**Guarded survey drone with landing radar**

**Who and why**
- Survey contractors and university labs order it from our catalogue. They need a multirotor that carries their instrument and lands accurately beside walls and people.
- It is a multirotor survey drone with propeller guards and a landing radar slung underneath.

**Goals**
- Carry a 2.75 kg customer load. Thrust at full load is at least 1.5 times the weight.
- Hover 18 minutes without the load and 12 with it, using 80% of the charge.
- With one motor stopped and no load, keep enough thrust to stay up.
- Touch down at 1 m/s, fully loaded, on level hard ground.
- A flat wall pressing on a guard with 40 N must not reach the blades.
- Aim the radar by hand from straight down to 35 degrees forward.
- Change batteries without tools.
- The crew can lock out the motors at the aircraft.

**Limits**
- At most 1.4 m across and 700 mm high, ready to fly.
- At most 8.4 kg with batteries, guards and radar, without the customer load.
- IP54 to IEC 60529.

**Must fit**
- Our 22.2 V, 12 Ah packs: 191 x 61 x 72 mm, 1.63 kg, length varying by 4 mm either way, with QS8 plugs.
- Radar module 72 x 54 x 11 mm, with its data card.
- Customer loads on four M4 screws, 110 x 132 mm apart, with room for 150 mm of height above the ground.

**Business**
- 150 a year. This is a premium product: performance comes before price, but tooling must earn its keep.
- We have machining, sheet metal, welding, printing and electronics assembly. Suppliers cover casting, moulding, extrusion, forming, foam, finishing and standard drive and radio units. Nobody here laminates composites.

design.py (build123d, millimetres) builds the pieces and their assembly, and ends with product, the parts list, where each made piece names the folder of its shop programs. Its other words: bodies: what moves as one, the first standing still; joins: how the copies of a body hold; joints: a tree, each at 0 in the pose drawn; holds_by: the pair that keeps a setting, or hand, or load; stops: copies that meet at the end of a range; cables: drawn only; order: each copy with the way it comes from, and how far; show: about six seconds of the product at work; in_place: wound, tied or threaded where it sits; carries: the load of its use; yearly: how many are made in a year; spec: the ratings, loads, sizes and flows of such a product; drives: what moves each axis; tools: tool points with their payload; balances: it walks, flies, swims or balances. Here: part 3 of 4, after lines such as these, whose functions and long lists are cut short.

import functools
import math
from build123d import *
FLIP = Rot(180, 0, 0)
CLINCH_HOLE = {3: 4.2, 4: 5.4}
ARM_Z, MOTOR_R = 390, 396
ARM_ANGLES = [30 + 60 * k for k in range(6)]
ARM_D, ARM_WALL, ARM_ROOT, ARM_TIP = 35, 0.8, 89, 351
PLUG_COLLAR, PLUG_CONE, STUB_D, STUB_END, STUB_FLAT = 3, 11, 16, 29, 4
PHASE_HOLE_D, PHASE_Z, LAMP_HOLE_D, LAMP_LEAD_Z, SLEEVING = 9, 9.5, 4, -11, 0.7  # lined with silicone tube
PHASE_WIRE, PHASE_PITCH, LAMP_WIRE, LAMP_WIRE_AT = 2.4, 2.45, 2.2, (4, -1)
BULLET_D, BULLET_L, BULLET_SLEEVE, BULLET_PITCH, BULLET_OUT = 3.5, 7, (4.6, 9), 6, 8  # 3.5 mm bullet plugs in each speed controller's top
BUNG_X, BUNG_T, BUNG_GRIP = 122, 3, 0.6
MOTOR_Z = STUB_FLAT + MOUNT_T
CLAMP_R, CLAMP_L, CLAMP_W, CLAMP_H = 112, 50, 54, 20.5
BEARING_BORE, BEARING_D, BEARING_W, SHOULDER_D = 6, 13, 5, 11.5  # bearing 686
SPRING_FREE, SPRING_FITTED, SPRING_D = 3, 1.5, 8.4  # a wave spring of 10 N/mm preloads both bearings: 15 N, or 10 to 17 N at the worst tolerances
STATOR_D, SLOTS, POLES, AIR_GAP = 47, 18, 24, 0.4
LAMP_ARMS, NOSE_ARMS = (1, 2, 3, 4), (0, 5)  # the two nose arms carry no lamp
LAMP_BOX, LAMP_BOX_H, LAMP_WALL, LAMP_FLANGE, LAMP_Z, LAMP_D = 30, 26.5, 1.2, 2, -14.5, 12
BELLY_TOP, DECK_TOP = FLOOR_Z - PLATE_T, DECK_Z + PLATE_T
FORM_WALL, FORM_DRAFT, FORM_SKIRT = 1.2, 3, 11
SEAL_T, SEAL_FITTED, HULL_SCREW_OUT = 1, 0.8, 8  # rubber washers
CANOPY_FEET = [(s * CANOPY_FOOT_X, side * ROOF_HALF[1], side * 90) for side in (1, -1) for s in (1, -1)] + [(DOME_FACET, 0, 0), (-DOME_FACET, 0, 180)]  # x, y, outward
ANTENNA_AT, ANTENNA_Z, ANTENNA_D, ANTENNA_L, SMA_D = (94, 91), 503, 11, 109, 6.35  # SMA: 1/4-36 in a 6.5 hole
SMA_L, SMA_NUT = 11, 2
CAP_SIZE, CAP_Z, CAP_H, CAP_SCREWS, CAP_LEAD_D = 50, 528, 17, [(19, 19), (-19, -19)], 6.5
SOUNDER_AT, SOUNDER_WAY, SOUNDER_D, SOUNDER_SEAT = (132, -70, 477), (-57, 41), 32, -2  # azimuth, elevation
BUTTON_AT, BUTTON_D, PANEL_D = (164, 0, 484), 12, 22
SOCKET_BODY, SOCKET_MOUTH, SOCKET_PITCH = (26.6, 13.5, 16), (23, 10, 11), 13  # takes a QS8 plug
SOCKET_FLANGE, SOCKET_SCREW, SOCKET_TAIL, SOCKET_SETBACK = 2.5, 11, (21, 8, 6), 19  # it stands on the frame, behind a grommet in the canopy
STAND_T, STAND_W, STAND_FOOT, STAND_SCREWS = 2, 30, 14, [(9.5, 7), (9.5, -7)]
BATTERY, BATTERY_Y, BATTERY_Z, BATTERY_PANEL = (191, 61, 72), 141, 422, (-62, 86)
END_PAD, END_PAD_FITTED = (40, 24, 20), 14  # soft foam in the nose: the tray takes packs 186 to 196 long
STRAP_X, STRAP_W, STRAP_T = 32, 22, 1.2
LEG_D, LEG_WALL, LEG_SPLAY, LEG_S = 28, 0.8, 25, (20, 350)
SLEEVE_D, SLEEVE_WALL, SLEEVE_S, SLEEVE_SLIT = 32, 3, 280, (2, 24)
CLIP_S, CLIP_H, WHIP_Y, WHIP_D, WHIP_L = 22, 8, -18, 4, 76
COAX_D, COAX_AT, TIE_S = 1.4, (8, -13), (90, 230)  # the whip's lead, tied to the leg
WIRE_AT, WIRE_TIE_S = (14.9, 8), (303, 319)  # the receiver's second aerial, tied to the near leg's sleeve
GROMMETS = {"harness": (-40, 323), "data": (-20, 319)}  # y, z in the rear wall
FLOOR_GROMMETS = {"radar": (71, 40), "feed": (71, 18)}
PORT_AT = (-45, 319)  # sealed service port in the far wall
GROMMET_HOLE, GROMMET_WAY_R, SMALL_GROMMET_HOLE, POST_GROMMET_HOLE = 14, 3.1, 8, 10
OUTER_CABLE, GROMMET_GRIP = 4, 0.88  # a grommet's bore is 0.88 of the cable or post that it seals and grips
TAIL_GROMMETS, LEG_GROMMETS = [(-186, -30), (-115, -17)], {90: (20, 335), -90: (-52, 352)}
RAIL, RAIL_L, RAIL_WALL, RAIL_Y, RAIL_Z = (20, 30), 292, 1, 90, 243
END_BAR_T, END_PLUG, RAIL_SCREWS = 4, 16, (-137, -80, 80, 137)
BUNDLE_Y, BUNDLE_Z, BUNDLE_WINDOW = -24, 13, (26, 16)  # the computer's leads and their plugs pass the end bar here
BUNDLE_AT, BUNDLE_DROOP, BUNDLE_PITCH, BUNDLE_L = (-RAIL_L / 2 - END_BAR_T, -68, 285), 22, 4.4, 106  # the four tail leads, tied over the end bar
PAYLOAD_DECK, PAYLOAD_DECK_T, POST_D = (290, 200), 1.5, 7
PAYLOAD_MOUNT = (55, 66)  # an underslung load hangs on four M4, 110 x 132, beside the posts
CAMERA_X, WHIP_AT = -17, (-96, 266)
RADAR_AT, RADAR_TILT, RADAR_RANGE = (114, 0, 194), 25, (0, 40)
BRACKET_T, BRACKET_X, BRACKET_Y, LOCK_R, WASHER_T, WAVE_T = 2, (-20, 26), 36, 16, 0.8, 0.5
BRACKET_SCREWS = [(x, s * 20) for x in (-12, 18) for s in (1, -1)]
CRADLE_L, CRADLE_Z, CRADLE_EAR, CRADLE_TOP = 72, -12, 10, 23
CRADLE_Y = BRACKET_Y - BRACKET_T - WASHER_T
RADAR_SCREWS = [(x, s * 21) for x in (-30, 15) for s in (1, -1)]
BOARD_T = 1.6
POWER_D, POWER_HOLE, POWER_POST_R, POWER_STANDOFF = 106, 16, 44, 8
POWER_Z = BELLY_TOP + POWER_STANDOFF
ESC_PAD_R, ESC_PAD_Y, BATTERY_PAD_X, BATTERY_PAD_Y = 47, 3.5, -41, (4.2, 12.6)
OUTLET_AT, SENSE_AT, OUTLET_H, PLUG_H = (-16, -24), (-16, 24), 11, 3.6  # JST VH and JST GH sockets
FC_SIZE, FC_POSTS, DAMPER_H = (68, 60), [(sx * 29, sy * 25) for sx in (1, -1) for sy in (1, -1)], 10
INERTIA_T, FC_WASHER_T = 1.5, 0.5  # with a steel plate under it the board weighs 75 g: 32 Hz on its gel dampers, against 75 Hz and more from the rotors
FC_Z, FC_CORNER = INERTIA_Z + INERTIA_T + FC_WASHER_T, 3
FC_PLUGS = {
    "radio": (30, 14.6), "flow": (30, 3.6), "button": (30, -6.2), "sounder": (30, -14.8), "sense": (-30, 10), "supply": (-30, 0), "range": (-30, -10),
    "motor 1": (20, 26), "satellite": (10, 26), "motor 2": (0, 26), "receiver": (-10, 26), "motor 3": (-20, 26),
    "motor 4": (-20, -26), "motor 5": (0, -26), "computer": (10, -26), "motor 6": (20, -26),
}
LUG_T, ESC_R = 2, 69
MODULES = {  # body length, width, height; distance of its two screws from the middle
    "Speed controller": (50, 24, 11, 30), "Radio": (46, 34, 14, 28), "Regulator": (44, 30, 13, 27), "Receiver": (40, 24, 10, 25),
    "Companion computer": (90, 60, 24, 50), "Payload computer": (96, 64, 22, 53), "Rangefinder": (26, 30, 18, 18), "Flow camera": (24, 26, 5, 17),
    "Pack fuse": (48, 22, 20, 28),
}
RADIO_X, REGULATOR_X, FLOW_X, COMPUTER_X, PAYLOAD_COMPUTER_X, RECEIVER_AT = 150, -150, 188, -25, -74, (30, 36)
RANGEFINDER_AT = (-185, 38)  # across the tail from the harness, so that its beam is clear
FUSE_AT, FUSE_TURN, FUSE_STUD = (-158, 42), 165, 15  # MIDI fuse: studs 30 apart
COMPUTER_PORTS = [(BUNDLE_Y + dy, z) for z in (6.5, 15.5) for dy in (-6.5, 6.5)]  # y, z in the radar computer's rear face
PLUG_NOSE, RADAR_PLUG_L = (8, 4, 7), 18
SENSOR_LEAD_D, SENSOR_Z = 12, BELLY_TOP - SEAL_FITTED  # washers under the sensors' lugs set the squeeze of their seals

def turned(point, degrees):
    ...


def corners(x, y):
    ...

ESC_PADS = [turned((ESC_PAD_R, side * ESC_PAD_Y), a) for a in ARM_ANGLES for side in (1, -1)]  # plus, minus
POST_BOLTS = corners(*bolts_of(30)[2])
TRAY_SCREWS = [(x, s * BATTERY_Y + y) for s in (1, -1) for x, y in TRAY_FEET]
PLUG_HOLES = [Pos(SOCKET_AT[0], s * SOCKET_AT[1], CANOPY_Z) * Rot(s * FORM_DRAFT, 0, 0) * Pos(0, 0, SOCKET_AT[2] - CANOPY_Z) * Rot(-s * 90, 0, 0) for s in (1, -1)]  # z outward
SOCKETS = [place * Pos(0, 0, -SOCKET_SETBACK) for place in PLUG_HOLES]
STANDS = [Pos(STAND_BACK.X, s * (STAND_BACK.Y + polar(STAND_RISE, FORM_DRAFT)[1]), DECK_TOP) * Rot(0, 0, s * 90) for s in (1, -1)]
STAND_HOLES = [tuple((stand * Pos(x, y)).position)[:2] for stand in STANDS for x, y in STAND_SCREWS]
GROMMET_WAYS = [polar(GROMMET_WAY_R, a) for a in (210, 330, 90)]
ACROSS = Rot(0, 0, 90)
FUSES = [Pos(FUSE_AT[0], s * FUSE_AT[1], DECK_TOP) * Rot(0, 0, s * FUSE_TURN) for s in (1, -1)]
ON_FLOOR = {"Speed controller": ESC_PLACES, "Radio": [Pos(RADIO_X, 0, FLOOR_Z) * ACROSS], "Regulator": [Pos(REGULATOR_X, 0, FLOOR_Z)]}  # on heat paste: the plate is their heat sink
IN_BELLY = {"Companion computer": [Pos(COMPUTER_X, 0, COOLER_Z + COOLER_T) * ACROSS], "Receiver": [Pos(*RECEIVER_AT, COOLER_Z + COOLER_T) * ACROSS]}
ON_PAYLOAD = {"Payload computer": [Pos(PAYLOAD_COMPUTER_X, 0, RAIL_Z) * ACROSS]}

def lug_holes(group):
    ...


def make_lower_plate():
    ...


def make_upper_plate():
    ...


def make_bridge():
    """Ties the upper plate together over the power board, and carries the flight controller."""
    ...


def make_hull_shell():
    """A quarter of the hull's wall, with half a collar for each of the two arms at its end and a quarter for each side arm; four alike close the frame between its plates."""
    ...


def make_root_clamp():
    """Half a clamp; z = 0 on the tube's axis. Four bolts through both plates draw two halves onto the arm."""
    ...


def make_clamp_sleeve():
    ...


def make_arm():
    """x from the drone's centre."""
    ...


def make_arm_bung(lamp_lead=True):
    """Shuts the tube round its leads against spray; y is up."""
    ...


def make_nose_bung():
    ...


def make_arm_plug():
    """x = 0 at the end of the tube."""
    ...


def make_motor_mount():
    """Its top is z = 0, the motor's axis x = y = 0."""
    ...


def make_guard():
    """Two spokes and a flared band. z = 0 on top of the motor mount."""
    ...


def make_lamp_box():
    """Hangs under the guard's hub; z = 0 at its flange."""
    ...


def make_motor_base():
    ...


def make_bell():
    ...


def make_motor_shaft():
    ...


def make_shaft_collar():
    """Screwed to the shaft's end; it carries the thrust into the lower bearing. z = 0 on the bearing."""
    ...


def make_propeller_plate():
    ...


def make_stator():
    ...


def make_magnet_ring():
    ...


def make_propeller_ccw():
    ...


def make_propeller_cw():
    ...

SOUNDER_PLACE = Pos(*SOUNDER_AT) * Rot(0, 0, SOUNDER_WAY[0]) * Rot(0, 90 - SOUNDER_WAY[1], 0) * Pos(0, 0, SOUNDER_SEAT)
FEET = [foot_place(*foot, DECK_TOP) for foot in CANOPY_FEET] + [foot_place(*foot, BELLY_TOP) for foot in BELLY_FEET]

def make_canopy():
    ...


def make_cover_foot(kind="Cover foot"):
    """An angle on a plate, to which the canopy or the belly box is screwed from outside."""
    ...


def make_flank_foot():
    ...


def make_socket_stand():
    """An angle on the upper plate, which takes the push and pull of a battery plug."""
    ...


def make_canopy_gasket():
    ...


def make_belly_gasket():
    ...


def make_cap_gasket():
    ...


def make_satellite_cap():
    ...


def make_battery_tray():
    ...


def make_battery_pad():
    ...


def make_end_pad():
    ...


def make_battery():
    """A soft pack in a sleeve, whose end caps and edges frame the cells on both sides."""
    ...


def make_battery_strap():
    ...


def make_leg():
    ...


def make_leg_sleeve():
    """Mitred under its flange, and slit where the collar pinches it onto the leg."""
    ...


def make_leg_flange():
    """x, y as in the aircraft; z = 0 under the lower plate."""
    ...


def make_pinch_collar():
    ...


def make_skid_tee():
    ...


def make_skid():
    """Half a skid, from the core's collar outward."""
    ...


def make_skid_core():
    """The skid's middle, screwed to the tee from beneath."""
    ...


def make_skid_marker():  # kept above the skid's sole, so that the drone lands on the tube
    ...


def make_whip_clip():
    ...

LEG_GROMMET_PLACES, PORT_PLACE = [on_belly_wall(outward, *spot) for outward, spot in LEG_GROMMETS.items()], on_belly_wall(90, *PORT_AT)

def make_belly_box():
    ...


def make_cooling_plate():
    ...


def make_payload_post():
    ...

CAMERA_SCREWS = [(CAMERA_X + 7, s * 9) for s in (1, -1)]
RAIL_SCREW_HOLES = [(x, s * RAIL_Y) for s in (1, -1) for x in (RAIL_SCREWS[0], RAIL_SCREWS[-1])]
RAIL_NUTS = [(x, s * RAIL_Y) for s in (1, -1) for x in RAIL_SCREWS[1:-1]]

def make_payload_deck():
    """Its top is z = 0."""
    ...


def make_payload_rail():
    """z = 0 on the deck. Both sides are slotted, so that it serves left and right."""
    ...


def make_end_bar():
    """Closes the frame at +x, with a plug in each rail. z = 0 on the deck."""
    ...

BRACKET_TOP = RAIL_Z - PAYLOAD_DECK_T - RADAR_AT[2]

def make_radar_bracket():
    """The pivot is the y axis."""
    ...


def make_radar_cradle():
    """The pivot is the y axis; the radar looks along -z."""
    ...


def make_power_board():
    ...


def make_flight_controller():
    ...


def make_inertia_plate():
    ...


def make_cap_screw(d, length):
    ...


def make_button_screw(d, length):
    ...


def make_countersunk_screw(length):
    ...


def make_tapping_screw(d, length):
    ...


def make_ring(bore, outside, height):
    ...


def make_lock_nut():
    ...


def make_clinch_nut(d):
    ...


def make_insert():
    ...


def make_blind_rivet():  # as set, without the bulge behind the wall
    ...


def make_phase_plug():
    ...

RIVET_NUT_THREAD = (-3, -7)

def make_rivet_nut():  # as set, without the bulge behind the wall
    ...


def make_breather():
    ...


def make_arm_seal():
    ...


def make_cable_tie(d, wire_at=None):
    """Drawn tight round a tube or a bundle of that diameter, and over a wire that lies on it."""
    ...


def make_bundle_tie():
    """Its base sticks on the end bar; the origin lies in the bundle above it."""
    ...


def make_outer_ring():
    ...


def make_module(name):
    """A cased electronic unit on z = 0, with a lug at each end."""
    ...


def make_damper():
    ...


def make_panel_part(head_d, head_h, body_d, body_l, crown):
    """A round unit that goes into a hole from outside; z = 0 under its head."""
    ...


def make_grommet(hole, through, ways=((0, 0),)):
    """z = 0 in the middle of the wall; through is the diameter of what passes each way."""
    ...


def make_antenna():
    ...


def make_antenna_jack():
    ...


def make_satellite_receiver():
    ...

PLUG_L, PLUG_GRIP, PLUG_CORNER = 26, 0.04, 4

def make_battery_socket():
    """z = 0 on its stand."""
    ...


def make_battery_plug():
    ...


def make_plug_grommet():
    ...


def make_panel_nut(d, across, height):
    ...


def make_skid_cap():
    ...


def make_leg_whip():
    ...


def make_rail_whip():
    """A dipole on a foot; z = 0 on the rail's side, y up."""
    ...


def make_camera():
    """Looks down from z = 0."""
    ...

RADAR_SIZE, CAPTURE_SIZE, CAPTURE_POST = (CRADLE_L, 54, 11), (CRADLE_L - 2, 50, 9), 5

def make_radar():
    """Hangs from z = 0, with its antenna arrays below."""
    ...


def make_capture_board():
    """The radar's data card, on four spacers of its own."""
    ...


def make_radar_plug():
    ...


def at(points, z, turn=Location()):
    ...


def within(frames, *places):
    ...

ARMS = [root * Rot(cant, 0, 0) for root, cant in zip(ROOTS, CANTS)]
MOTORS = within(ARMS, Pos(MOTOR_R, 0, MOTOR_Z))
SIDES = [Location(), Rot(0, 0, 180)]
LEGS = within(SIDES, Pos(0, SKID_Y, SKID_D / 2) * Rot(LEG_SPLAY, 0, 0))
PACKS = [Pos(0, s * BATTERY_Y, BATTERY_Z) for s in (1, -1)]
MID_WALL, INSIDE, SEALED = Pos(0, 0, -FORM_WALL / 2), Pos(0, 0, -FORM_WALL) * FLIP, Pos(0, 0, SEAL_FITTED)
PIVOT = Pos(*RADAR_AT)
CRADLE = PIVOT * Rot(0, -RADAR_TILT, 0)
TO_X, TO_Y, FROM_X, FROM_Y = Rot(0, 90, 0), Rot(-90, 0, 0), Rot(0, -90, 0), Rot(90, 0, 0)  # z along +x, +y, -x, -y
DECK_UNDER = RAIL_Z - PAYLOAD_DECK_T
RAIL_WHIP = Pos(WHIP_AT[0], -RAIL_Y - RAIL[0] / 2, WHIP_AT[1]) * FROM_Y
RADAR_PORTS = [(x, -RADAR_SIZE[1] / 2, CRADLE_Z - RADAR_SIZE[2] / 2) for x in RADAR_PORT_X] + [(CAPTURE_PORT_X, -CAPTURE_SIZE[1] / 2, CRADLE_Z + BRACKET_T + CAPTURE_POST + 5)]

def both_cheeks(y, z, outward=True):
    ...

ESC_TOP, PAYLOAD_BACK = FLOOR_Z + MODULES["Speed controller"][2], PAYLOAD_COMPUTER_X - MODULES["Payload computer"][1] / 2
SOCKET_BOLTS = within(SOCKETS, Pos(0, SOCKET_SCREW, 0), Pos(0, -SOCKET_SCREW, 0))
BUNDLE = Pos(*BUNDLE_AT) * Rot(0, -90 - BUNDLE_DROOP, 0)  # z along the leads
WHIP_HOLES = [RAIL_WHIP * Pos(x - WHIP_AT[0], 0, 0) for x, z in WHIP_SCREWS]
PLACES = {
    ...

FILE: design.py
    "Satellite receiver": [Pos(0, 0, CAP_Z)],
    "Cap gasket": [Pos(0, 0, CAP_Z)],
    "Satellite cap": [Pos(0, 0, CAP_Z)],
    "Cap screw": at(CAP_SCREWS, CAP_Z - FORM_WALL, FLIP),
    "Panel seal": [SOUNDER_PLACE],
    "Sounder": [SOUNDER_PLACE * SEALED],
    "Button seal": [Pos(*BUTTON_AT)],
    "Safety button": [Pos(*BUTTON_AT) * SEALED],
    "Button nut": [Pos(*BUTTON_AT) * INSIDE],
    "Panel nut": [SOUNDER_PLACE * INSIDE],
    "Socket stand": STANDS,
    "Stand screw": at(STAND_HOLES, DECK_TOP + STAND_T),
    "Stand nut": within(SOCKET_BOLTS, Pos(0, 0, -STAND_T) * FLIP),
    "Battery socket": SOCKETS,
    "Flange screw": within(SOCKET_BOLTS, Pos(0, 0, SOCKET_FLANGE)),
    "Plug grommet": within(PLUG_HOLES, MID_WALL),
    "Battery plug": within(SOCKETS, Pos(0, 0, SOCKET_BODY[2])),
    "Battery tray": PACKS,
    "Tray screw": at(TRAY_SCREWS, DECK_TOP + 3),
    "Battery pad": PACKS,
    "End pad": within(PACKS, Pos(BATTERY[0] / 2 + END_PAD_FITTED, 0, END_PAD[1] / 2 + 4) * FROM_X * ACROSS),
    "Battery": PACKS,
    "Battery strap": [pack * turn * Pos(s * STRAP_X, 0, 0) for pack, turn in zip(PACKS, SIDES[::-1]) for s in (1, -1)],
    "Payload post": at(POST_BOLTS, RAIL_Z),
    "Payload deck": [Pos(0, 0, RAIL_Z)],
    "Payload nut": at(lug_holes(ON_PAYLOAD), DECK_UNDER, FLIP) + at([(RADAR_AT[0] + x, y) for x, y in BRACKET_SCREWS], RAIL_Z),
    "Load nut": at(corners(*PAYLOAD_MOUNT), RAIL_Z),
    "Post screw": at(POST_BOLTS, DECK_UNDER, FLIP),
    "Payload rail": [Pos(0, s * RAIL_Y, RAIL_Z) for s in (1, -1)],
    "End bar": within(SIDES, Pos(0, 0, RAIL_Z)),
    "Rivet nut": at(RAIL_NUTS, RAIL_Z, FLIP) + WHIP_HOLES,
    "End screw": at(RAIL_SCREW_HOLES, DECK_UNDER, FLIP),
    "Rail screw": at(RAIL_NUTS, DECK_UNDER, FLIP),
    "Rail whip": [RAIL_WHIP],
    "Whip screw": within(WHIP_HOLES, Pos(0, 0, 3)),
    "Camera": [Pos(CAMERA_X, 0, DECK_UNDER)],
    "Camera screw": at(CAMERA_SCREWS, RAIL_Z),
    "Radar bracket": [PIVOT],
    "Bracket screw": [PIVOT * p for p in at(BRACKET_SCREWS, BRACKET_TOP - BRACKET_T, FLIP)],
    "Radar cradle": [CRADLE],
    "Cradle nut": both_cheeks(CRADLE_Y - BRACKET_T, 0, False) + both_cheeks(CRADLE_Y - BRACKET_T, LOCK_R, False),
    "Friction washer": both_cheeks(CRADLE_Y, 0) + both_cheeks(CRADLE_Y, LOCK_R),
    "Wave washer": both_cheeks(BRACKET_Y, 0) + both_cheeks(BRACKET_Y, LOCK_R),
    "Tilt screw": both_cheeks(BRACKET_Y + WAVE_T, 0) + both_cheeks(BRACKET_Y + WAVE_T, LOCK_R),
    "Radar": [CRADLE * Pos(0, 0, CRADLE_Z)],
    "Capture board": [CRADLE * Pos(0, 0, CRADLE_Z + BRACKET_T)],
    "Radar screw": [CRADLE * p for p in at(RADAR_SCREWS, CRADLE_Z + BRACKET_T + CAPTURE_POST + BOARD_T)],
    "Radar plug": [CRADLE * Pos(*port) * FROM_Y for port in RADAR_PORTS],
}


def copies(name, piece):
    return [place * piece for place in PLACES[name]]


# ---------------------------------------------------------------- cables
def way(frame, direction):
    """A direction of that frame, in the aircraft."""
    return [round(v, 5) for v in (frame * Pos(*direction)).position - frame.position]


def point(frame, *local):
    return [round(v, 3) for v in (frame * Pos(*local)).position]


def lead(d, finish, *path, bend=60, to="frame"):
    """A cable along a path whose corners are rounded as widely as they allow. Its last straight run lies on the body that it goes to."""
    spots = [Vector(*p) for p in path]
    runs = [b - a for a, b in zip(spots, spots[1:])]
    turns = [0] + [math.tan(math.radians(a.get_angle(b)) / 2) for a, b in zip(runs, runs[1:])] + [0]
    stations = [(spots[0], runs[0])]
    for k in range(1, len(runs)):
        reach = turns[k] * min(bend, *(runs[i].length / (turns[i] + turns[i + 1]) for i in (k - 1, k)))
        stations += [(spots[k] - runs[k - 1].normalized() * reach, runs[k - 1]), (spots[k] + runs[k].normalized() * reach, runs[k])]
    stations.append((spots[-1], runs[-1]))
    through = [[to if k >= len(stations) - 2 else "frame", [round(v, 2) for v in spot], [round(v, 4) for v in run.normalized()]] for k, (spot, run) in enumerate(stations)]
    return {"d": d, "finish": finish, "through": [s for k, s in enumerate(through) if k in (0, len(through) - 1) or min(math.dist(s[1], through[k - 1][1]), math.dist(s[1], through[-1][1])) > 1]}


def rise(x, y, z, height):
    """The start of a path that leaves its terminal straight up or down, to that height."""
    return [(x, y, z), (x, y, height)]


def from_module(name, dx, dy, height):
    place = {**ON_FLOOR, **IN_BELLY}[name][0].position
    return rise(place.X + dx, place.Y + dy, place.Z + MODULES[name][2], height)


def into_plug(name, height):
    return rise(*FC_PLUGS[name], FC_Z + BOARD_T + PLUG_H, height)[::-1]


RED, INK, GREY, PALE = "#b3222c plastic", "black rubber", "#8d9299 plastic", "#eeeeec plastic"
POWER_TOP = POWER_Z + BOARD_T
ESC_POWER_R, ESC_SIGNAL, ESC_LAMP = 68.5, (62, 21), (76, 11)
ARCH, HIGH_ARCH, UNDER_ROOF, UNDER_DECK = 450, 456, 466, 402


def service_loop(x, y, z, r, hand=1, climb=2):
    """A turn and a half of slack round that point, entered toward -x: the canopy is lifted off and laid aside before its leads are unplugged."""
    square = [(-r, -r), (-r, r), (r, r), (r, -r)] * 2
    return [(x + dx, y + hand * dy, z + k * climb) for k, (dx, dy) in enumerate(square[:6])]

def arm_cables(k):
    flat, arm, motor, cables = Rot(0, 0, ARM_ANGLES[k]), ARMS[k], MOTORS[k], []
    for n in (-1, 0, 1):
        plug = rise(*turned((ESC_R + BULLET_OUT, n * BULLET_PITCH), ARM_ANGLES[k]), ESC_TOP + BULLET_SLEEVE[1], ARM_Z + PHASE_Z)
        cables.append(lead(PHASE_WIRE, INK, *plug, point(arm, CLAMP_R, n * PHASE_PITCH, PHASE_Z), point(motor, -STATOR_D / 2, n * PHASE_PITCH, PHASE_Z - MOTOR_Z)))
    for colour, side, pad in zip((RED, INK), (1, -1), ESC_PADS[2 * k:]):
        cables.append(lead(3.3, colour, *rise(*pad, POWER_TOP, ESC_TOP + 11), *rise(*turned((ESC_POWER_R, side * ESC_PAD_Y), ARM_ANGLES[k]), ESC_TOP, ESC_TOP + 11)[::-1]))
    cables.append(lead(1.6, PALE, *rise(*turned(ESC_SIGNAL, ARM_ANGLES[k]), ESC_TOP, ARCH), *into_plug(f"motor {k + 1}", ARCH), bend=8))
    if k in LAMP_ARMS:
        inside = [(*ESC_LAMP, LAMP_WIRE_AT[1]), (CLAMP_R, *LAMP_WIRE_AT), (BUNG_X + 20, *LAMP_WIRE_AT), (ARM_TIP - 40, 0, LAMP_LEAD_Z), (MOTOR_R + 1, 0, LAMP_LEAD_Z)]
        cables.append(lead(LAMP_WIRE, GREY, point(flat, *ESC_LAMP, ESC_TOP), *(point(arm, *p) for p in inside), bend=30))
    return cables


def battery_cables(side):
    """From the pack's top over to its plug, and from the socket down to the power board: the red lead through the fuse."""
    socket, fuse, top, end = SOCKETS[side < 0], FUSES[side < 0], BATTERY_Z + BATTERY[2], 10 - BATTERY[0] / 2
    plug, pole, cables = SOCKET_BODY[2] + PLUG_L, SOCKET_PITCH / 2, []
    for colour, dx, (x, y, z), exit_y in zip((RED, INK), (pole, -pole), ((-121, 148, 517), (-134, 156, 528)), (136, 158)):
        cables.append(lead(5, colour, *rise(end, side * exit_y, top, z), (x, side * y, z), point(socket, dx, 0, plug + 23), point(socket, dx, 0, plug)))
    inward = lambda dx, run: [point(socket, dx, 0, -SOCKET_TAIL[2]), point(socket, dx, 0, -SOCKET_TAIL[2] - run)]
    stud = lambda dx, height: rise(*point(fuse, dx, 0, MODULES["Pack fuse"][2]), height)
    pad = lambda k, height: rise(BATTERY_PAD_X, side * BATTERY_PAD_Y[k], POWER_TOP, height)[::-1]
    return cables + [
        lead(5, RED, *inward(pole, 18), (-140, side * 54, 453), *stud(FUSE_STUD, 451)[::-1], bend=22),
        lead(5, RED, *stud(-FUSE_STUD, 452), (-112, side * 12, 446), (-84, side * 5, 429), *pad(0, 429), bend=16),
        lead(5, INK, *inward(-pole, 28), (-84, side * 30, 440), *pad(1, 440), bend=22)]


def antenna_cable(x, y):
    side, jack = math.copysign(1, y), rise(x, y, ANTENNA_Z - FORM_WALL - 8, UNDER_ROOF + 12)[::-1]
    return lead(1.8, "copper", *from_module("Radio", 8 if x > 0 else -8, side * 14, 445), *service_loop(0.6 * x, 0.68 * y, UNDER_ROOF, 20, side), *jack, bend=20)


def tail_loop(k):
    """One lead of the bundle that hangs behind the payload frame, and its way in through the end bar to its plug."""
    y, z = COMPUTER_PORTS[k]
    dy, dz = (math.copysign(BUNDLE_PITCH / 2, v) for v in (y - BUNDLE_Y, z - BUNDLE_Z))
    start, far = (point(BUNDLE, dz, -dy, run) for run in (0, BUNDLE_L + dy))
    plug, window = PAYLOAD_BACK - RADAR_PLUG_L, (BUNDLE_Y + dy, RAIL_Z + BUNDLE_Z + dz)
    return [start, far, (far[0], BUNDLE_Y + dy, far[2]), (-190, *window), (-RAIL_L / 2 - END_BAR_T, *window), (plug - 8, y, RAIL_Z + z), (plug, y, RAIL_Z + z)]


def from_computer(end, y, z):
    return COMPUTER_X + end * MODULES["Companion computer"][1] / 2, y, z


def through_floor(name, dx, dy, z, low):
    """From the navigation computer forward, and down through a grommet."""
    x, y = FLOOR_GROMMETS[name]
    return [from_computer(1, y + dy, z), (x + dx, y + dy, z), (x + dx, y + dy, low)]


def into_radar(x, y, z, direction, run):
    """The last run of a path, along that direction of the cradle."""
    return [point(CRADLE, *(Vector(x, y, z) - Vector(*direction) * run)), point(CRADLE, x, y, z)]


def into_port(k):
    x, y, z = RADAR_PORTS[k]
    return into_radar(x, y - RADAR_PLUG_L, z, (0, 1, 0), 42)


RADAR_BACK, CAPTURE_BACK = (-RADAR_SIZE[0] / 2, CRADLE_Z - RADAR_SIZE[2] / 2), (-CAPTURE_SIZE[0] / 2, CRADLE_Z + BRACKET_T + CAPTURE_POST + BOARD_T / 2)
PAYLOAD_FRONT = PAYLOAD_BACK + MODULES["Payload computer"][1]
(HARNESS_Y, HARNESS_Z), (DATA_Y, DATA_Z) = GROMMETS["harness"], GROMMETS["data"]
CABLES = [
    *(cable for k in range(6) for cable in arm_cables(k)), *battery_cables(1), *battery_cables(-1), *(antenna_cable(x, y) for x, y in corners(*ANTENNA_AT)),
    # supply
    lead(3.4, RED, *rise(*OUTLET_AT, POWER_TOP + OUTLET_H, UNDER_DECK), (-70, -22, UNDER_DECK), (-100, -8, UNDER_DECK), *from_module("Regulator", 9, -8, UNDER_DECK)[::-1]),
    lead(2.6, RED, *from_module("Regulator", 9, 0, HIGH_ARCH), *into_plug("supply", HIGH_ARCH), bend=18),
    lead(3, RED, *from_module("Regulator", 9, 8, UNDER_DECK), (-100, 8, UNDER_DECK), (-70, 21, UNDER_DECK), (-36, 21, UNDER_DECK), (-3.5, 0, UNDER_DECK), (-3.5, 0, 352), *from_module("Companion computer", 12, 0, 340)[::-1], bend=14),
    lead(1.8, PALE, *rise(*SENSE_AT, POWER_TOP + PLUG_H, 392), (-16, 36, 402), (-16, 36, HIGH_ARCH), *into_plug("sense", HIGH_ARCH), bend=10),
    # signals
    lead(2, PALE, *from_module("Radio", 8, 0, HIGH_ARCH), *into_plug("radio", HIGH_ARCH), bend=18),
    lead(2, PALE, *rise(FLOW_X, 0, SENSOR_Z, 395), (118, 6, 395), (104, 3, ARCH), *into_plug("flow", ARCH), bend=10),
    lead(2, PALE, *rise(*RANGEFINDER_AT, SENSOR_Z, 392), (-166, 8, 398), (-166, 8, HIGH_ARCH + 6), *into_plug("range", HIGH_ARCH + 6), bend=14),
    lead(2.4, PALE, *rise(0, 0, CAP_Z, 508), *service_loop(-12, 24, 506, 24, climb=-2), *into_plug("satellite", 490)),
    lead(1.8, PALE, *rise(BUTTON_AT[0], 0, BUTTON_AT[2] + SEAL_FITTED - 16, 460), *service_loop(100, 0, 468, 20), (50, 10, 474), *into_plug("button", 464), bend=20),
    lead(1.8, PALE, point(SOUNDER_PLACE, 0, 0, SEAL_FITTED - 14), point(SOUNDER_PLACE, 0, 0, -42), *service_loop(88, -58, 444, 18, -1, -2), (52, -60, 450), *into_plug("sounder", HIGH_ARCH + 6), bend=18),
    lead(3, GREY, point(PORT_PLACE, 0, 0, SEAL_FITTED - 16), (PORT_AT[0], MODULES["Companion computer"][0] / 2, PORT_AT[1] + 2)),
    lead(1.8, PALE, *from_module("Companion computer", 27, -3.5, UNDER_DECK), (10, -39, UNDER_DECK), (10, -39, ARCH), *into_plug("computer", ARCH), bend=10),
    lead(1.8, PALE, *from_module("Receiver", -7, -16, 348), (2, 3.5, 348), (2, 3.5, UNDER_DECK), (-10, 39, UNDER_DECK), (-10, 39, ARCH), *into_plug("receiver", ARCH), bend=10),
    # antennas below
    lead(COAX_D, INK, *(point(LEGS[0], *p) for p in ((7, WHIP_Y, CLIP_S + CLIP_H / 2), (13, WHIP_Y, CLIP_S + CLIP_H / 2), (*COAX_AT, 60), (*COAX_AT, SLEEVE_S - 25), (14, -17, SLEEVE_S - 5), (16, -15, SLEEVE_S + 30))),
         *(point(LEG_GROMMET_PLACES[0], 0, 0, z) for z in (12, -12)), *from_module("Receiver", -7, 15, LEG_GROMMETS[90][1])[::-1], bend=12),
    lead(COAX_D, GREY, *(point(LEGS[1], *p) for p in ((*WIRE_AT, WIRE_TIE_S[0] - 6), (*WIRE_AT, WIRE_TIE_S[1] + 10), (30, 4, LEG_S[1]))),
         *(point(LEG_GROMMET_PLACES[1], 0, 0, z) for z in (12, -12)), *from_module("Receiver", 7, -15, 345)[::-1], bend=12),
    lead(2, INK, point(RAIL_WHIP, 1, 12, 6.5), point(RAIL_WHIP, 1, 21, 6.5), *rise(PAYLOAD_COMPUTER_X - 16, -40, RAIL_Z + MODULES["Payload computer"][2], WHIP_AT[1] + 21)[::-1], bend=9),
    # the bundle behind the payload frame
    lead(OUTER_CABLE, INK, from_computer(-1, HARNESS_Y, HARNESS_Z), (-102, HARNESS_Y, HARNESS_Z), (-128, -68, 294), *tail_loop(1), bend=20),
    lead(OUTER_CABLE, INK, from_computer(-1, DATA_Y, DATA_Z), (-106, DATA_Y, DATA_Z), (-106, -30, 288), *tail_loop(0), bend=20),
    lead(OUTER_CABLE, INK, *from_module("Regulator", -12, -10, 399), (*TAIL_GROMMETS[0], 399), (*TAIL_GROMMETS[0], 352), (-134, -64, 300), *tail_loop(2), bend=20),
    lead(OUTER_CABLE, INK, *from_module("Regulator", 2, -10, 397), (*TAIL_GROMMETS[1], 397), (*TAIL_GROMMETS[1], 352), (-118, -66, 312), *tail_loop(3), bend=20),
    # camera and radar
    lead(3, INK, (CAMERA_X + 24, 0, 231), (CAMERA_X + 40, 0, 231), (CAMERA_X + 40, 0, 254), (PAYLOAD_FRONT, 0, 254)),
    lead(OUTER_CABLE, PALE, *through_floor("radar", *GROMMET_WAYS[0], 322, 287), (104, -116, 288), (94, -108, 195), *into_port(0), bend=32, to="radar"),
    lead(OUTER_CABLE, PALE, *through_floor("radar", *GROMMET_WAYS[1], 326.5, 286), (111, -116, 288), (109, -110, 200), *into_port(1), bend=32, to="radar"),
    lead(OUTER_CABLE, PALE, *through_floor("radar", *GROMMET_WAYS[2], 324, 281), (118, -117, 281), (121, -110, 228), *into_port(2), bend=28, to="radar"),
    lead(OUTER_CABLE, INK, *through_floor("feed", 0, 0, 327, 278), (70, -20, 278), (86, -116, 280), (80, -110, 205), *into_radar(RADAR_BACK[0], -16, RADAR_BACK[1], (1, 0, 0), 32), bend=20, to="radar"),
    lead(4.5, GREY, (PAYLOAD_FRONT, 10, 256), (20, 10, 256), (21, 6, 205), (38, 2, 172), *into_radar(RADAR_BACK[0], 0, RADAR_BACK[1], (1, 0, 0), 26), bend=26, to="radar"),
    lead(3, INK, (PAYLOAD_FRONT, -10, 254), (19, -10, 254), (21, -8, 200), *into_radar(CAPTURE_BACK[0], -8, CAPTURE_BACK[1], (1, 0, 0), 38), bend=26, to="radar"),
]

if __name__ == "__main__":
    assembly = Compound(children=[
        *copies("Lower plate", make_lower_plate()),  # Lower plate
        *copies("Upper plate", make_upper_plate()),  # Upper plate
        *copies("Floor nut", make_clinch_nut(3)),  # Floor nut
        *copies("Deck nut", make_clinch_nut(3)),  # Deck nut
        *copies("Standoff", make_ring(3, CLINCH_HOLE[3], POWER_STANDOFF)),  # Standoff
        *copies("Breather", make_breather()),  # Breather
        *copies("Hull shell", make_hull_shell()),  # Hull shell
        *copies("Insert", make_insert()),  # Insert
        *copies("Hull screw", make_button_screw(3, 6)),  # Hull screw
        *copies("Root clamp", make_root_clamp()),  # Root clamp
        *copies("Clamp sleeve", make_clamp_sleeve()),  # Clamp sleeve
        *copies("Lock screw", make_button_screw(3, 8)),  # Lock screw
        *copies("Clamp bolt", make_cap_screw(3, 45)),  # Clamp bolt
        *copies("Post bolt", make_cap_screw(3, 50)),  # Post bolt
        *copies("Leg bolt", make_cap_screw(3, 55)),  # Leg bolt
        *copies("Leg nut", make_lock_nut()),  # Leg nut
        *copies("Arm", make_arm()),  # Arm
        *copies("Arm plug", make_arm_plug()),  # Arm plug
        *copies("Phase liner", make_ring(PHASE_HOLE_D - 2 * SLEEVING, PHASE_HOLE_D + 0.2, PLUG_CONE + 0.4)),  # Phase liner
        *copies("Lamp liner", make_ring(LAMP_HOLE_D - 2 * SLEEVING, LAMP_HOLE_D + 0.2, PLUG_CONE - 1)),  # Lamp liner
        *copies("Arm bung", make_arm_bung()),  # Arm bung
        *copies("Nose bung", make_nose_bung()),  # Nose bung
        *copies("Arm seal", make_arm_seal()),  # Arm seal
        *copies("Arm rivet", make_blind_rivet()),  # Arm rivet
        *copies("Phase plug", make_phase_plug()),  # Phase plug
        *copies("Motor mount", make_motor_mount()),  # Motor mount
        *copies("Mount screw", make_countersunk_screw(10)),  # Mount screw
        *copies("Motor base", make_motor_base()),  # Motor base
        *copies("Motor screw", make_button_screw(3, 8)),  # Motor screw
        *copies("Stator", make_stator()),  # Stator
        *copies("Bearing outer ring", make_outer_ring()),  # Bearing outer ring
        *copies("Bearing inner ring", make_ring(BEARING_BORE, 8.2, BEARING_W)),  # Bearing inner ring
        *copies("Preload spring", make_ring(BEARING_BORE + 0.2, SPRING_D, SPRING_FITTED)),  # Preload spring
        *copies("Bell", make_bell()),  # Bell
        *copies("Magnet ring", make_magnet_ring()),  # Magnet ring
        *copies("Motor shaft", make_motor_shaft()),  # Motor shaft
        *copies("Shaft collar", make_shaft_collar()),  # Shaft collar
        *copies("Collar screw", make_button_screw(3, 8)),  # Collar screw
        *copies("Clockwise propeller", make_propeller_cw()),  # Clockwise propeller
        *copies("Anticlockwise propeller", make_propeller_ccw()),  # Anticlockwise propeller
        *copies("Propeller plate", make_propeller_plate()),  # Propeller plate
        *copies("Propeller screw", make_button_screw(3, 14)),  # Propeller screw
        *copies("Guard", make_guard()),  # Guard
        *copies("Lamp box", make_lamp_box()),  # Lamp box
        *copies("Lamp", make_panel_part(LAMP_D + 3, 6, LAMP_D, 14, 5.5)),  # Lamp
        *copies("Lamp screw", make_button_screw(3, 8)),  # Lamp screw
        *copies("Guard screw", make_button_screw(3, 6)),  # Guard screw
        *copies("Leg flange", make_leg_flange()),  # Leg flange
        *copies("Leg sleeve", make_leg_sleeve()),  # Leg sleeve
        *copies("Leg", make_leg()),  # Leg
        *copies("Pinch collar", make_pinch_collar()),  # Pinch collar
        *copies("Pinch screw", make_cap_screw(4, 16)),  # Pinch screw
        *copies("Leg screw", make_cap_screw(3, 40)),  # Leg screw
        *copies("Sleeve nut", make_lock_nut()),  # Sleeve nut
        *copies("Skid tee", make_skid_tee()),  # Skid tee
        *copies("Tee rivet", make_blind_rivet()),  # Tee rivet
        *copies("Skid", make_skid()),  # Skid
        *copies("Skid core", make_skid_core()),  # Skid core
        *copies("Skid screw", make_cap_screw(4, 12)),  # Skid screw
        *copies("Skid cap", make_skid_cap()),  # Skid cap
        *copies("Skid marker", make_skid_marker()),  # Skid marker
        *copies("Whip clip", make_whip_clip()),  # Whip clip
        *copies("Leg whip", make_leg_whip()),  # Leg whip
        *copies("Cable tie", make_cable_tie(LEG_D, COAX_AT)),  # Cable tie
        *copies("Sleeve tie", make_cable_tie(SLEEVE_D, WIRE_AT)),  # Sleeve tie
        *copies("Bundle tie", make_bundle_tie()),  # Bundle tie
        *copies("Power board", make_power_board()),  # Power board
        *copies("Board screw", make_button_screw(3, 6)),  # Board screw
        *copies("Bridge", make_bridge()),  # Bridge
        *copies("Bridge nut", make_clinch_nut(3)),  # Bridge nut
        *copies("Bridge screw", make_button_screw(3, 5)),  # Bridge screw
        *copies("Damper", make_damper()),  # Damper
        *copies("Inertia plate", make_inertia_plate()),  # Inertia plate
        *copies("Controller washer", make_ring(3.2, 7, FC_WASHER_T)),  # Controller washer
        *copies("Flight controller", make_flight_controller()),  # Flight controller
        *copies("Controller screw", make_button_screw(3, 8)),  # Controller screw
        *copies("Speed controller", make_module("Speed controller")),  # Speed controller
        *copies("Radio", make_module("Radio")),  # Radio
        *copies("Regulator", make_module("Regulator")),  # Regulator
        *copies("Pack fuse", make_module("Pack fuse")),  # Pack fuse
        *copies("Rangefinder", make_module("Rangefinder")),  # Rangefinder
        *copies("Flow camera", make_module("Flow camera")),  # Flow camera
        *copies("Companion computer", make_module("Companion computer")),  # Companion computer
        *copies("Receiver", make_module("Receiver")),  # Receiver
        *copies("Payload computer", make_module("Payload computer")),  # Payload computer
        *copies("Module screw", make_button_screw(3, 5)),  # Module screw
        *copies("Fuse screw", make_button_screw(3, 5)),  # Fuse screw
        *copies("Sensor seal", make_ring(SENSOR_LEAD_D, SENSOR_LEAD_D + 5, SEAL_T)),  # Sensor seal
        *copies("Sensor washer", make_ring(3.2, 7, SEAL_FITTED)),  # Sensor washer
        *copies("Sensor screw", make_button_screw(3, 6)),  # Sensor screw
        *copies("Computer screw", make_button_screw(3, 6)),  # Computer screw
        *copies("Computer plug", make_radar_plug()),  # Computer plug
        *copies("Belly module screw", make_button_screw(3, 10)),  # Belly module screw
        *copies("Belly module nut", make_lock_nut()),  # Belly module nut
        *copies("Belly box", make_belly_box()),  # Belly box
        *copies("Cooling plate", make_cooling_plate()),  # Cooling plate
        *copies("Port seal", make_ring(BUTTON_D, BUTTON_D + 5, SEAL_T)),  # Port seal
        *copies("Service port", make_panel_part(BUTTON_D + 5, 5, BUTTON_D, 16, 1)),  # Service port
        *copies("Port nut", make_panel_nut(BUTTON_D, 14, 3)),  # Port nut
        *copies("Belly gasket", make_belly_gasket()),  # Belly gasket
        *copies("Grommet", make_grommet(GROMMET_HOLE, OUTER_CABLE, GROMMET_WAYS)),  # Grommet
        *copies("Small grommet", make_grommet(SMALL_GROMMET_HOLE, OUTER_CABLE)),  # Small grommet
        *copies("Coax grommet", make_grommet(SMALL_GROMMET_HOLE, COAX_D)),  # Coax grommet
        *copies("Post grommet", make_grommet(POST_GROMMET_HOLE, POST_D)),  # Post grommet
        *copies("Canopy gasket", make_canopy_gasket()),  # Canopy gasket
        *copies("Canopy", make_canopy()),  # Canopy
        *copies("Cover foot", make_cover_foot()),  # Cover foot
        *copies("Flank foot", make_flank_foot()),  # Flank foot
        *copies("Foot screw", make_button_screw(3, 5)),  # Foot screw
        *copies("Foot nut", make_clinch_nut(3)),  # Foot nut
        *copies("Cover screw", make_button_screw(3, 6)),  # Cover screw
        *copies("Screw seal", make_ring(3, 7, SEAL_T)),  # Screw seal
        *copies("Antenna jack", make_antenna_jack()),  # Antenna jack
        *copies("Antenna seal", make_ring(SMA_D, 10, SEAL_T)),  # Antenna seal
        *copies("Antenna nut", make_panel_nut(SMA_D, 8, SMA_NUT)),  # Antenna nut
        *copies("Antenna", make_antenna()),  # Antenna
        *copies("Satellite receiver", make_satellite_receiver()),  # Satellite receiver
        *copies("Cap gasket", make_cap_gasket()),  # Cap gasket
        *copies("Satellite cap", make_satellite_cap()),  # Satellite cap
        *copies("Cap screw", make_tapping_screw(2.9, 9.5)),  # Cap screw
        *copies("Panel seal", make_ring(PANEL_D, PANEL_D + 5, SEAL_T)),  # Panel seal
        *copies("Sounder", make_panel_part(SOUNDER_D, 2.5, PANEL_D, 14, 1)),  # Sounder
        *copies("Button seal", make_ring(BUTTON_D, BUTTON_D + 5, SEAL_T)),  # Button seal
        *copies("Safety button", make_panel_part(BUTTON_D + 5, 3.5, BUTTON_D, 16, 1.5)),  # Safety button
        *copies("Button nut", make_panel_nut(BUTTON_D, 14, 3)),  # Button nut
        *copies("Socket stand", make_socket_stand()),  # Socket stand
        *copies("Stand screw", make_button_screw(3, 5)),  # Stand screw
        *copies("Stand nut", make_clinch_nut(3)),  # Stand nut
        *copies("Battery socket", make_battery_socket()),  # Battery socket
        *copies("Flange screw", make_button_screw(3, 6)),  # Flange screw
        *copies("Plug grommet", make_plug_grommet()),  # Plug grommet
        *copies("Panel nut", make_panel_nut(PANEL_D, 25, 3)),  # Panel nut
        *copies("Battery plug", make_battery_plug()),  # Battery plug
        *copies("Battery tray", make_battery_tray()),  # Battery tray
        *copies("Tray screw", make_button_screw(3, 6)),  # Tray screw
        *copies("Battery pad", make_battery_pad()),  # Battery pad
        *copies("End pad", make_end_pad()),  # End pad
        *copies("Battery", make_battery()),  # Battery
        *copies("Battery strap", make_battery_strap()),  # Battery strap
        *copies("Payload post", make_payload_post()),  # Payload post
        *copies("Payload deck", make_payload_deck()),  # Payload deck
        *copies("Payload nut", make_clinch_nut(3)),  # Payload nut
        *copies("Load nut", make_clinch_nut(4)),  # Load nut
        *copies("Post screw", make_button_screw(3, 8)),  # Post screw
        *copies("Payload rail", make_payload_rail()),  # Payload rail
        *copies("End bar", make_end_bar()),  # End bar
        *copies("Rivet nut", make_rivet_nut()),  # Rivet nut
        *copies("End screw", make_tapping_screw(2.9, 9.5)),  # End screw
        *copies("Rail screw", make_cap_screw(3, 10)),  # Rail screw
        *copies("Rail whip", make_rail_whip()),  # Rail whip
        *copies("Whip screw", make_button_screw(3, 10)),  # Whip screw
        *copies("Camera", make_camera()),  # Camera
        *copies("Camera screw", make_button_screw(3, 6)),  # Camera screw
        *copies("Radar bracket", make_radar_bracket()),  # Radar bracket
        *copies("Bracket screw", make_button_screw(3, 6)),  # Bracket screw
        *copies("Radar cradle", make_radar_cradle()),  # Radar cradle
        *copies("Cradle nut", make_clinch_nut(4)),  # Cradle nut
        *copies("Friction washer", make_ring(4.3, 9, WASHER_T)),  # Friction washer
        *copies("Wave washer", make_ring(4.3, 9, WAVE_T)),  # Wave washer
        *copies("Tilt screw", make_cap_screw(4, 8)),  # Tilt screw
        *copies("Radar", make_radar()),  # Radar
        *copies("Capture board", make_capture_board()),  # Capture board
        *copies("Radar screw", make_button_screw(3, 14)),  # Radar screw
        *copies("Radar plug", make_radar_plug()),  # Radar plug
    ])


def names(name, *numbers):
    return [f"{name}-{n}" for n in numbers or range(1, len(PLACES[name]) + 1)]


def share(name, k, parts=6):
    """The copies of a piece that belong to arm k (or to leg or side k)."""
    each = len(PLACES[name]) // parts
    return names(name)[k * each:(k + 1) * each]


def put(what, direction=(0, 0, 1), travel=30, frame=Location()):
    return {"put": what, "from": way(frame, direction), "travel": travel}


def driven(what, travel=15):
    """Screws, nuts and plugs go in along their own axes; those that point the same way in one step."""
    steps = {}
    for copy in what:
        name, _, number = copy.rpartition("-")
        steps.setdefault(tuple(way(PLACES[name][int(number) - 1], (0, 0, 1))), []).append(copy)
    return [put(some, direction, travel) for direction, some in steps.items()]


def group(name, steps):
    return {"group": name, "steps": steps}


def first(*what):
    return {"put": list(what)}


def made(name, material, finish, **more):
    return {name: {"folder": name.lower().replace(" ", "_"), "material": material, "finish": finish, **more}}


def bought(name, what, finish, material, grams, **more):
    return {name: {"bought": what, "finish": finish, "material": material, "grams": grams, **more}}


def standard(size, *pieces, finish="stainless steel"):
    return {name: {"bought": size, "finish": finish} for name in pieces}


def thread(d, pitch, start, end, male=False):
    return {"male": male, "d": d, "pitch": pitch, "from": list(start), "to": list(end)}


def propeller(k):
    return f"{'Anticlockwise' if k % 2 else 'Clockwise'} propeller-{k // 2 + 1}"


def arm_steps(k):
    """Motor, mount and tube of one arm, built on the bench."""
    n, motor = k + 1, MOTORS[k]
    liners = [f"Phase liner-{n}"] + ([f"Lamp liner-{LAMP_ARMS.index(k) + 1}"] if k in LAMP_ARMS else [])
    bung = f"Arm bung-{LAMP_ARMS.index(k) + 1}" if k in LAMP_ARMS else f"Nose bung-{NOSE_ARMS.index(k) + 1}"
    lower, upper = zip(share("Bearing outer ring", k), share("Bearing inner ring", k))
    return group(f"arm {n}", [
        first(f"Arm plug-{n}"), put(liners, (-1, 0, 0), 30, motor), put([f"Motor mount-{n}"], frame=motor), *driven(share("Mount screw", k)),
        group(f"motor {n}", [
            first(f"Motor base-{n}"), put(list(lower), (0, 0, -1), 12, motor), put(list(upper), (0, 0, 1), 12, motor), put([f"Stator-{n}"], frame=motor),
            # bell, shaft and magnets are balanced together, with putty
            group(f"bell {n}", [first(f"Bell-{n}"), put([f"Motor shaft-{n}"], frame=motor), put([f"Magnet ring-{n}", f"Preload spring-{n}"], (0, 0, -1), 25, motor)]),
            put([f"@bell {n}"], frame=motor), put([f"Shaft collar-{n}"], (0, 0, -1), 10, motor), *driven([f"Collar screw-{n}"])]),
        put([f"@motor {n}"], frame=motor), *driven(share("Motor screw", k)),
        put([f"Arm-{n}"], (-1, 0, 0), 20, motor), put([bung], (-1, 0, 0), 50, motor), *driven(share("Arm rivet", k))])


def guard_steps(k):
    guard = put([f"Guard-{k + 1}"], (0, 0, -1), 80, MOTORS[k])
    if k not in LAMP_ARMS:
        return [guard, *driven(share("Guard screw", int(k > 0), 2))]
    n = LAMP_ARMS.index(k) + 1
    return [guard, group(f"lamp {n}", [first(f"Lamp box-{n}"), *driven([f"Lamp-{n}"], 20)]), put([f"@lamp {n}"], (0, 0, -1), 30, MOTORS[k]), *driven(share("Lamp screw", n - 1, len(LAMP_ARMS)), 30)]


def leg_steps(k):
    n, leg = k + 1, LEGS[k]
    extra = [put(["Whip clip-1"], (0, 0, -1), 15, leg), *driven(["Leg whip-1"], 20), {"put": names("Cable tie"), "in_place": "tied"}] if k == 0 else []
    return [
        group(f"socket {n}", [first(f"Leg flange-{n}"), put([f"Leg sleeve-{n}"], (0, 0, -1), 20, leg), put([f"Pinch collar-{n}"], (0, 0, -1), 20, leg)]),
        put([f"@socket {n}"], (0, 0, -1), 30), *driven(share("Leg nut", k, 2)),
        group(f"leg {n}", [
            first(f"Leg-{n}"), *extra, put([f"Skid tee-{n}"], (0, 0, -1), 30, leg), *driven(share("Tee rivet", k, 2)),
            group(f"skid {n}", [first(f"Skid core-{n}"), *(put([half], (s, 0, 0), 30, leg) for half, s in zip(share("Skid", k, 2), (1, -1))), *driven(share("Skid cap", k, 2))]),
            put([f"@skid {n}"], (0, 0, -1), 30, leg), *driven(share("Skid screw", k, 2), 40), *([put(["Skid marker-1"], (0, -1, 0))] if k else [])]),
        put([f"@leg {n}"], (0, 0, -1), 80, leg), *driven([f"Leg screw-{n}"], 45), *driven([f"Sleeve nut-{n}"], 10), *driven([f"Pinch screw-{n}"], 20)]


def inserts_of(shell):
    """Shells 1 and 2 lie below, 3 and 4 above; the odd ones toward the nose."""
    return [copy for copy, place in zip(names("Insert"), PLACES["Insert"]) if (place.position.Z > ARM_Z, place.position.X > 0) == (shell > 2, shell % 2 == 1)]


def shell_steps(n):
    return [group(f"shell {n}", [first(f"Hull shell-{n}"), *driven(inserts_of(n))]), put([f"@shell {n}"], (0, 0, 1 if n < 3 else -1), 50)]


def feet_steps(numbers):
    angles = names("Flank foot") + names("Cover foot")
    feet = [step for n in numbers for step in (group(f"foot {n}", [first(angles[n - 1]), *driven([f"Foot nut-{n}"])]), put([f"@foot {n}"], frame=FEET[n - 1]))]
    return [*feet, *driven(names("Foot screw", *numbers))]


def socket_steps(k):
    n = k + 1
    return [group(f"stand {n}", [first(f"Socket stand-{n}"), *driven(share("Stand nut", k, 2))]), put([f"@stand {n}"]), *driven(share("Stand screw", k, 2)),
            *driven([f"Battery socket-{n}"]), *driven(share("Flange screw", k, 2))]


def cover_screws(numbers):
    return [*driven(names("Screw seal", *numbers)), *driven(names("Cover screw", *numbers))]


def pairs(some, other, how):
    """Joins each copy of one piece to its own copy of another, or all to the only one."""
    a, b = names(some), names(other)
    return [[x, b[i * len(b) // len(a)], how] for i, x in enumerate(a)]


ALU, PLATE, SHEET = "aluminium 6061-T6", "aluminium 7075-T6", "aluminium 5052-H32"
BLACK, SLATE, WHITE = "#1d1e22 anodised", "#7d848b anodised", "#dfe2ee paint"
DARK, SILVER = "#202124 plastic", "aluminium"
DOWNWARD = (0, 0, -1)
ROTOR_PIECES = ("Bell", "Magnet ring", "Motor shaft", "Shaft collar", "Collar screw", "Bearing inner ring", "Preload spring", "Propeller plate", "Propeller screw")
RADAR_PIECES = ("Radar cradle", "Cradle nut", "Friction washer", "Wave washer", "Tilt screw", "Radar", "Capture board", "Radar screw", "Radar plug")
MOTOR_KIT = "frameless outrunner motor 4710 with potted windings, 400 rpm/V, 22.2 V 650 W"
BELLY_GROMMETS = names("Grommet") + names("Small grommet")[len(TAIL_GROMMETS):] + names("Coax grommet") + names("Post grommet")
ON_TOP, BENEATH = range(1, len(CANOPY_FEET) + 1), range(len(CANOPY_FEET) + 1, len(FEET) + 1)
ROTOR_TURNS = [-1 if k % 2 == 0 else 1 for k in range(6)]


def spin(turns, radar):
    return {**{f"rotor {k + 1}": ROTOR_TURNS[k] * 360 * turns for k in range(6)}, "radar tilt": radar}


product = {
    "name": "Six-rotor survey drone with landing radar",
    "yearly": 150,
    "pieces": {
        **made("Lower plate", PLATE, BLACK), **made("Upper plate", PLATE, BLACK), **made("Bridge", PLATE, BLACK), **made("Hull shell", "PBT-GF30", DARK), **made("Root clamp", "PA6-GF30", DARK),
        **made("Clamp sleeve", ALU, SILVER), **made("Inertia plate", "stainless steel 304", "stainless steel"), **made("Cooling plate", SHEET, BLACK), **made("Socket stand", SHEET, BLACK),
        **made("Arm", ALU, BLACK), **made("Arm plug", ALU, BLACK), **made("Arm bung", "foam", "black rubber"), **made("Nose bung", "foam", "black rubber"), **made("Motor mount", ALU, SILVER),
        **made("Motor base", ALU, BLACK), **made("Bell", ALU, BLACK), **made("Motor shaft", "stainless steel 420", "stainless steel"),
        **made("Shaft collar", "stainless steel 303", "stainless steel"), **made("Propeller plate", ALU, BLACK),
        **made("Guard", "PA6-GF30", "#2a2c31 plastic"), **made("Lamp box", "PA12", DARK),
        **made("Leg flange", ALU, BLACK), **made("Leg sleeve", ALU, BLACK), **made("Leg", PLATE, BLACK), **made("Pinch collar", ALU, BLACK),
        **made("Skid tee", ALU, BLACK), **made("Skid", ALU, BLACK), **made("Skid core", ALU, BLACK), **made("Skid marker", "PA12", "#e2cb3c plastic"), **made("Whip clip", "PA12", DARK),
        **made("Power board", "FR4", "green plastic"), **made("Flight controller", "FR4", "green plastic"),

        **made("Belly box", "ASA", DARK), **made("Cover foot", SHEET, BLACK), **made("Flank foot", SHEET, BLACK), **made("Canopy gasket", "foam", "black rubber"), **made("Belly gasket", "foam", "black rubber"),
        **made("Canopy", "PC-ABS", WHITE), **made("Satellite cap", "PA12", WHITE), **made("Cap gasket", "foam", "black rubber"),
        **made("Battery tray", "PA12", DARK), **made("Battery pad", "foam", "black rubber"), **made("End pad", "foam", "black rubber"),
        **made("Payload post", ALU, SILVER), **made("Payload deck", PLATE, SLATE), **made("Payload rail", "aluminium 6063-T6", SLATE), **made("End bar", "PA12", DARK),
        **made("Radar bracket", SHEET, BLACK), **made("Radar cradle", SHEET, BLACK),
        **bought("Stator", MOTOR_KIT, "copper", "electrical steel", 76), **bought("Magnet ring", MOTOR_KIT, "blackened steel", "steel", 46),
        **standard("BEARING 686", "Bearing outer ring", "Bearing inner ring"),  # with rubber seals on both sides
        **bought("Preload spring", f"multi-turn wave spring for a 6 mm shaft, {SPRING_D} outside, free length {SPRING_FREE}, 10 N/mm", "stainless steel", "stainless steel", 0.2),
        **bought("Clockwise propeller", "wide-blade carbon propeller 15 x 5.5, clockwise", DARK, "carbon fibre", 30),
        **bought("Anticlockwise propeller", "wide-blade carbon propeller 15 x 5.5, anticlockwise", DARK, "carbon fibre", 30),
        **bought("Speed controller", "sine-wave speed controller 6S 40 A with lamp output", BLACK, "aluminium", 26), **bought("Phase plug", "sleeved bullet plug 3.5 mm, 50 A", DARK, "brass", 0.7),
        **bought("Radio", "radio unit 920 MHz and 2.4 GHz, four antenna ports and a stop output, 5 V 2 W", SILVER, "aluminium", 30),
        **bought("Regulator", "step-down regulator 22.2 V to 5 V 3 A and 12 V 2 A, with separate fused payload outlets 5 V 3 A and 12 V 2 A", SILVER, "aluminium", 36),
        **bought("Pack fuse", "MIDI fuse 100 A 32 V in its holder", DARK, "PA6", 25),
        **bought("Receiver", "hand control receiver 2.4 GHz 5 V", DARK, "plastic", 10),
        **bought("Companion computer", "navigation computer 12 V 10 W", SILVER, "aluminium", 95),
        **bought("Payload computer", "radar computer 12 V 12 W", BLACK, "aluminium", 150),
        **bought("Rangefinder", "laser rangefinder 5 V 0.6 W", DARK, "plastic", 12), **bought("Flow camera", "optical flow camera with 16 degree lens, 5 V 0.3 W", DARK, "plastic", 5),
        **bought("Satellite receiver", "GNSS receiver with patch antenna and compass 5 V", "#c9b79c plastic", "ceramic", 18),
        **bought("Damper", "silicone gel bobbin damper M3 8 x 10, 0.75 N/mm", "#3b6fb5 plastic", "silicone", 1, threads=[thread(3, 0.5, (0, 0, 0), (0, 0, -4), True), thread(3, 0.5, (0, 0, DAMPER_H), (0, 0, DAMPER_H - 5))]),
        **bought("Lamp", "LED navigation lamp 12 mm, 5 V 0.5 W", "#f4f4f0 plastic", "PC", 3),
        **bought("Sounder", "sealed panel sounder 22 mm, 5 V", DARK, "ABS", 7, threads=[thread(PANEL_D, 1, (0, 0, 0), (0, 0, -14), True)]),
        **bought("Safety button", "sealed latching changeover push button 12 mm, 5 V", "#b9bcc2 plastic", "PA6", 5, threads=[thread(BUTTON_D, 0.75, (0, 0, 0), (0, 0, -12), True)]),
        **bought("Panel nut", "panel nut M22 x 1", DARK, "PA6", 1, threads=[thread(PANEL_D, 1, (0, 0, 0), (0, 0, 3))]),
        **bought("Button nut", "panel nut M12 x 0.75", DARK, "PA6", 0.3, threads=[thread(BUTTON_D, 0.75, (0, 0, 0), (0, 0, 3))]),
        **bought("Service port", "sealed USB-C panel socket M12 with cap", DARK, "PA6", 5, threads=[thread(BUTTON_D, 0.75, (0, 0, 0), (0, 0, -12), True)]),
        **bought("Port nut", "panel nut M12 x 0.75", DARK, "PA6", 0.3, threads=[thread(BUTTON_D, 0.75, (0, 0, 0), (0, 0, 3))]),
        **bought("Antenna", "rubber rod antenna with SMA plug", "#ecebe4 plastic", "TPU", 9, threads=[thread(SMA_D, 0.706, (0, 0, 0), (0, 0, 9))]),
        **bought("Antenna jack", "SMA bulkhead jack 1/4-36", "brass", "brass", 3, threads=[thread(SMA_D, 0.706, (0, 0, SMA_L), (0, 0, 0), True)]),
        **bought("Antenna nut", "SMA panel nut 1/4-36", "brass", "brass", 0.4, threads=[thread(SMA_D, 0.706, (0, 0, 0), (0, 0, SMA_NUT))]),
        **bought("Leg whip", "whip antenna 2.4 GHz", DARK, "TPU", 2), **bought("Rail whip", "dipole antenna 5 GHz on a foot", DARK, "ABS", 10),
        **bought("Battery", "lithium polymer battery 6S 22.2 V 12 Ah with protection and thermistor", "#5d6f78 plastic", "lithium polymer", 1630),
        **bought("Battery strap", "battery strap 22 mm with buckle", "black fabric", "webbing", 8, flexible=True),
        **bought("Battery socket", "QS8 flange socket 120 A", "#e0b030 plastic", "PA6", 14), **bought("Battery plug", "QS8 anti-spark plug 120 A", "#e0b030 plastic", "PA6", 14),
        **bought("Plug grommet", "grommet 30 for a QS8 plug", "black rubber", "rubber EPDM", 2),
        **bought("Grommet", "split grommet 14, three ways for 4 mm cable", "black rubber", "rubber EPDM", 0.7), **bought("Small grommet", "split grommet 8 for 4 mm cable", "black rubber", "rubber EPDM", 0.3),
        **bought("Coax grommet", "split grommet 8 for 1.4 mm cable", "black rubber", "rubber EPDM", 0.3), **bought("Post grommet", "grommet 10 for 7 mm rod", "black rubber", "rubber EPDM", 0.4),
        **bought("Antenna seal", "sealing washer 6.35 x 10 x 1", "black rubber", "rubber EPDM", 0.05), **bought("Sensor seal", "self-adhesive sealing washer 12 x 17 x 1", "black rubber", "rubber EPDM", 0.15),
        **bought("Sensor washer", "washer 3.2 x 7 x 0.8", "stainless steel", "stainless steel", 0.2),
        **bought("Breather", "self-adhesive PTFE vent membrane 10 mm", "white plastic", "fabric", 0.05),
        **bought("Cable tie", "cable tie 2.5 x 140", DARK, "PA6", 0.3, flexible=True), **bought("Sleeve tie", "cable tie 2.5 x 140", DARK, "PA6", 0.3, flexible=True),
        **bought("Bundle tie", "cable tie 2.5 x 100 on a self-adhesive base", DARK, "PA6", 0.6, flexible=True),
        **bought("Arm rivet", "sealed blind rivet 3.2 x 6", SILVER, "aluminium", 0.3), **bought("Tee rivet", "sealed blind rivet 3.2 x 6", SILVER, "aluminium", 0.3),
        **bought("Rivet nut", "thin-head rivet nut M3", "stainless steel", "stainless steel", 0.6, threads=[thread(3, 0.5, *((0, 0, z) for z in RIVET_NUT_THREAD))]),
        **bought("Screw seal", "sealing washer 3 x 7 x 1", "black rubber", "rubber EPDM", 0.05), **bought("Panel seal", "sealing washer 22 x 27 x 1", "black rubber", "rubber EPDM", 0.25),
        **bought("Button seal", "sealing washer 12 x 17 x 1", "black rubber", "rubber EPDM", 0.15), **bought("Port seal", "sealing washer 12 x 17 x 1", "black rubber", "rubber EPDM", 0.15),
        **bought("Skid cap", "rubber tube plug 25 mm", "black rubber", "rubber EPDM", 3),
        **bought("Phase liner", "silicone tube 9.2 x 7.6", "black rubber", "silicone", 0.3), **bought("Lamp liner", "silicone tube 4.2 x 2.6", "black rubber", "silicone", 0.1),
        **bought("Camera", "USB camera with lens 5 V 1 W", BLACK, "aluminium", 55, threads=[thread(3, 0.5, (x - CAMERA_X, y, 0), (x - CAMERA_X, y, -6)) for x, y in CAMERA_SCREWS]),
        **bought("Radar", "millimetre-wave radar module 79 GHz 5 V 6 W", "#2f6690 plastic", "FR4", 60, threads=[thread(3, 0.5, (x, y, 0), (x, y, -8)) for x, y in RADAR_SCREWS]),
        **bought("Capture board", "radar data capture card 5 V 3 W", "#7a2a30 plastic", "FR4", 30),
        **bought("Radar plug", "moulded cable plug", "#f0f0ee plastic", "PVC", 3), **bought("Computer plug", "moulded cable plug", DARK, "PVC", 3),
        **standard("CLINCH M3", "Floor nut", "Deck nut", "Bridge nut", "Payload nut", "Foot nut", "Stand nut"),  # these and the standoffs are the hardened kind where they go into 7075
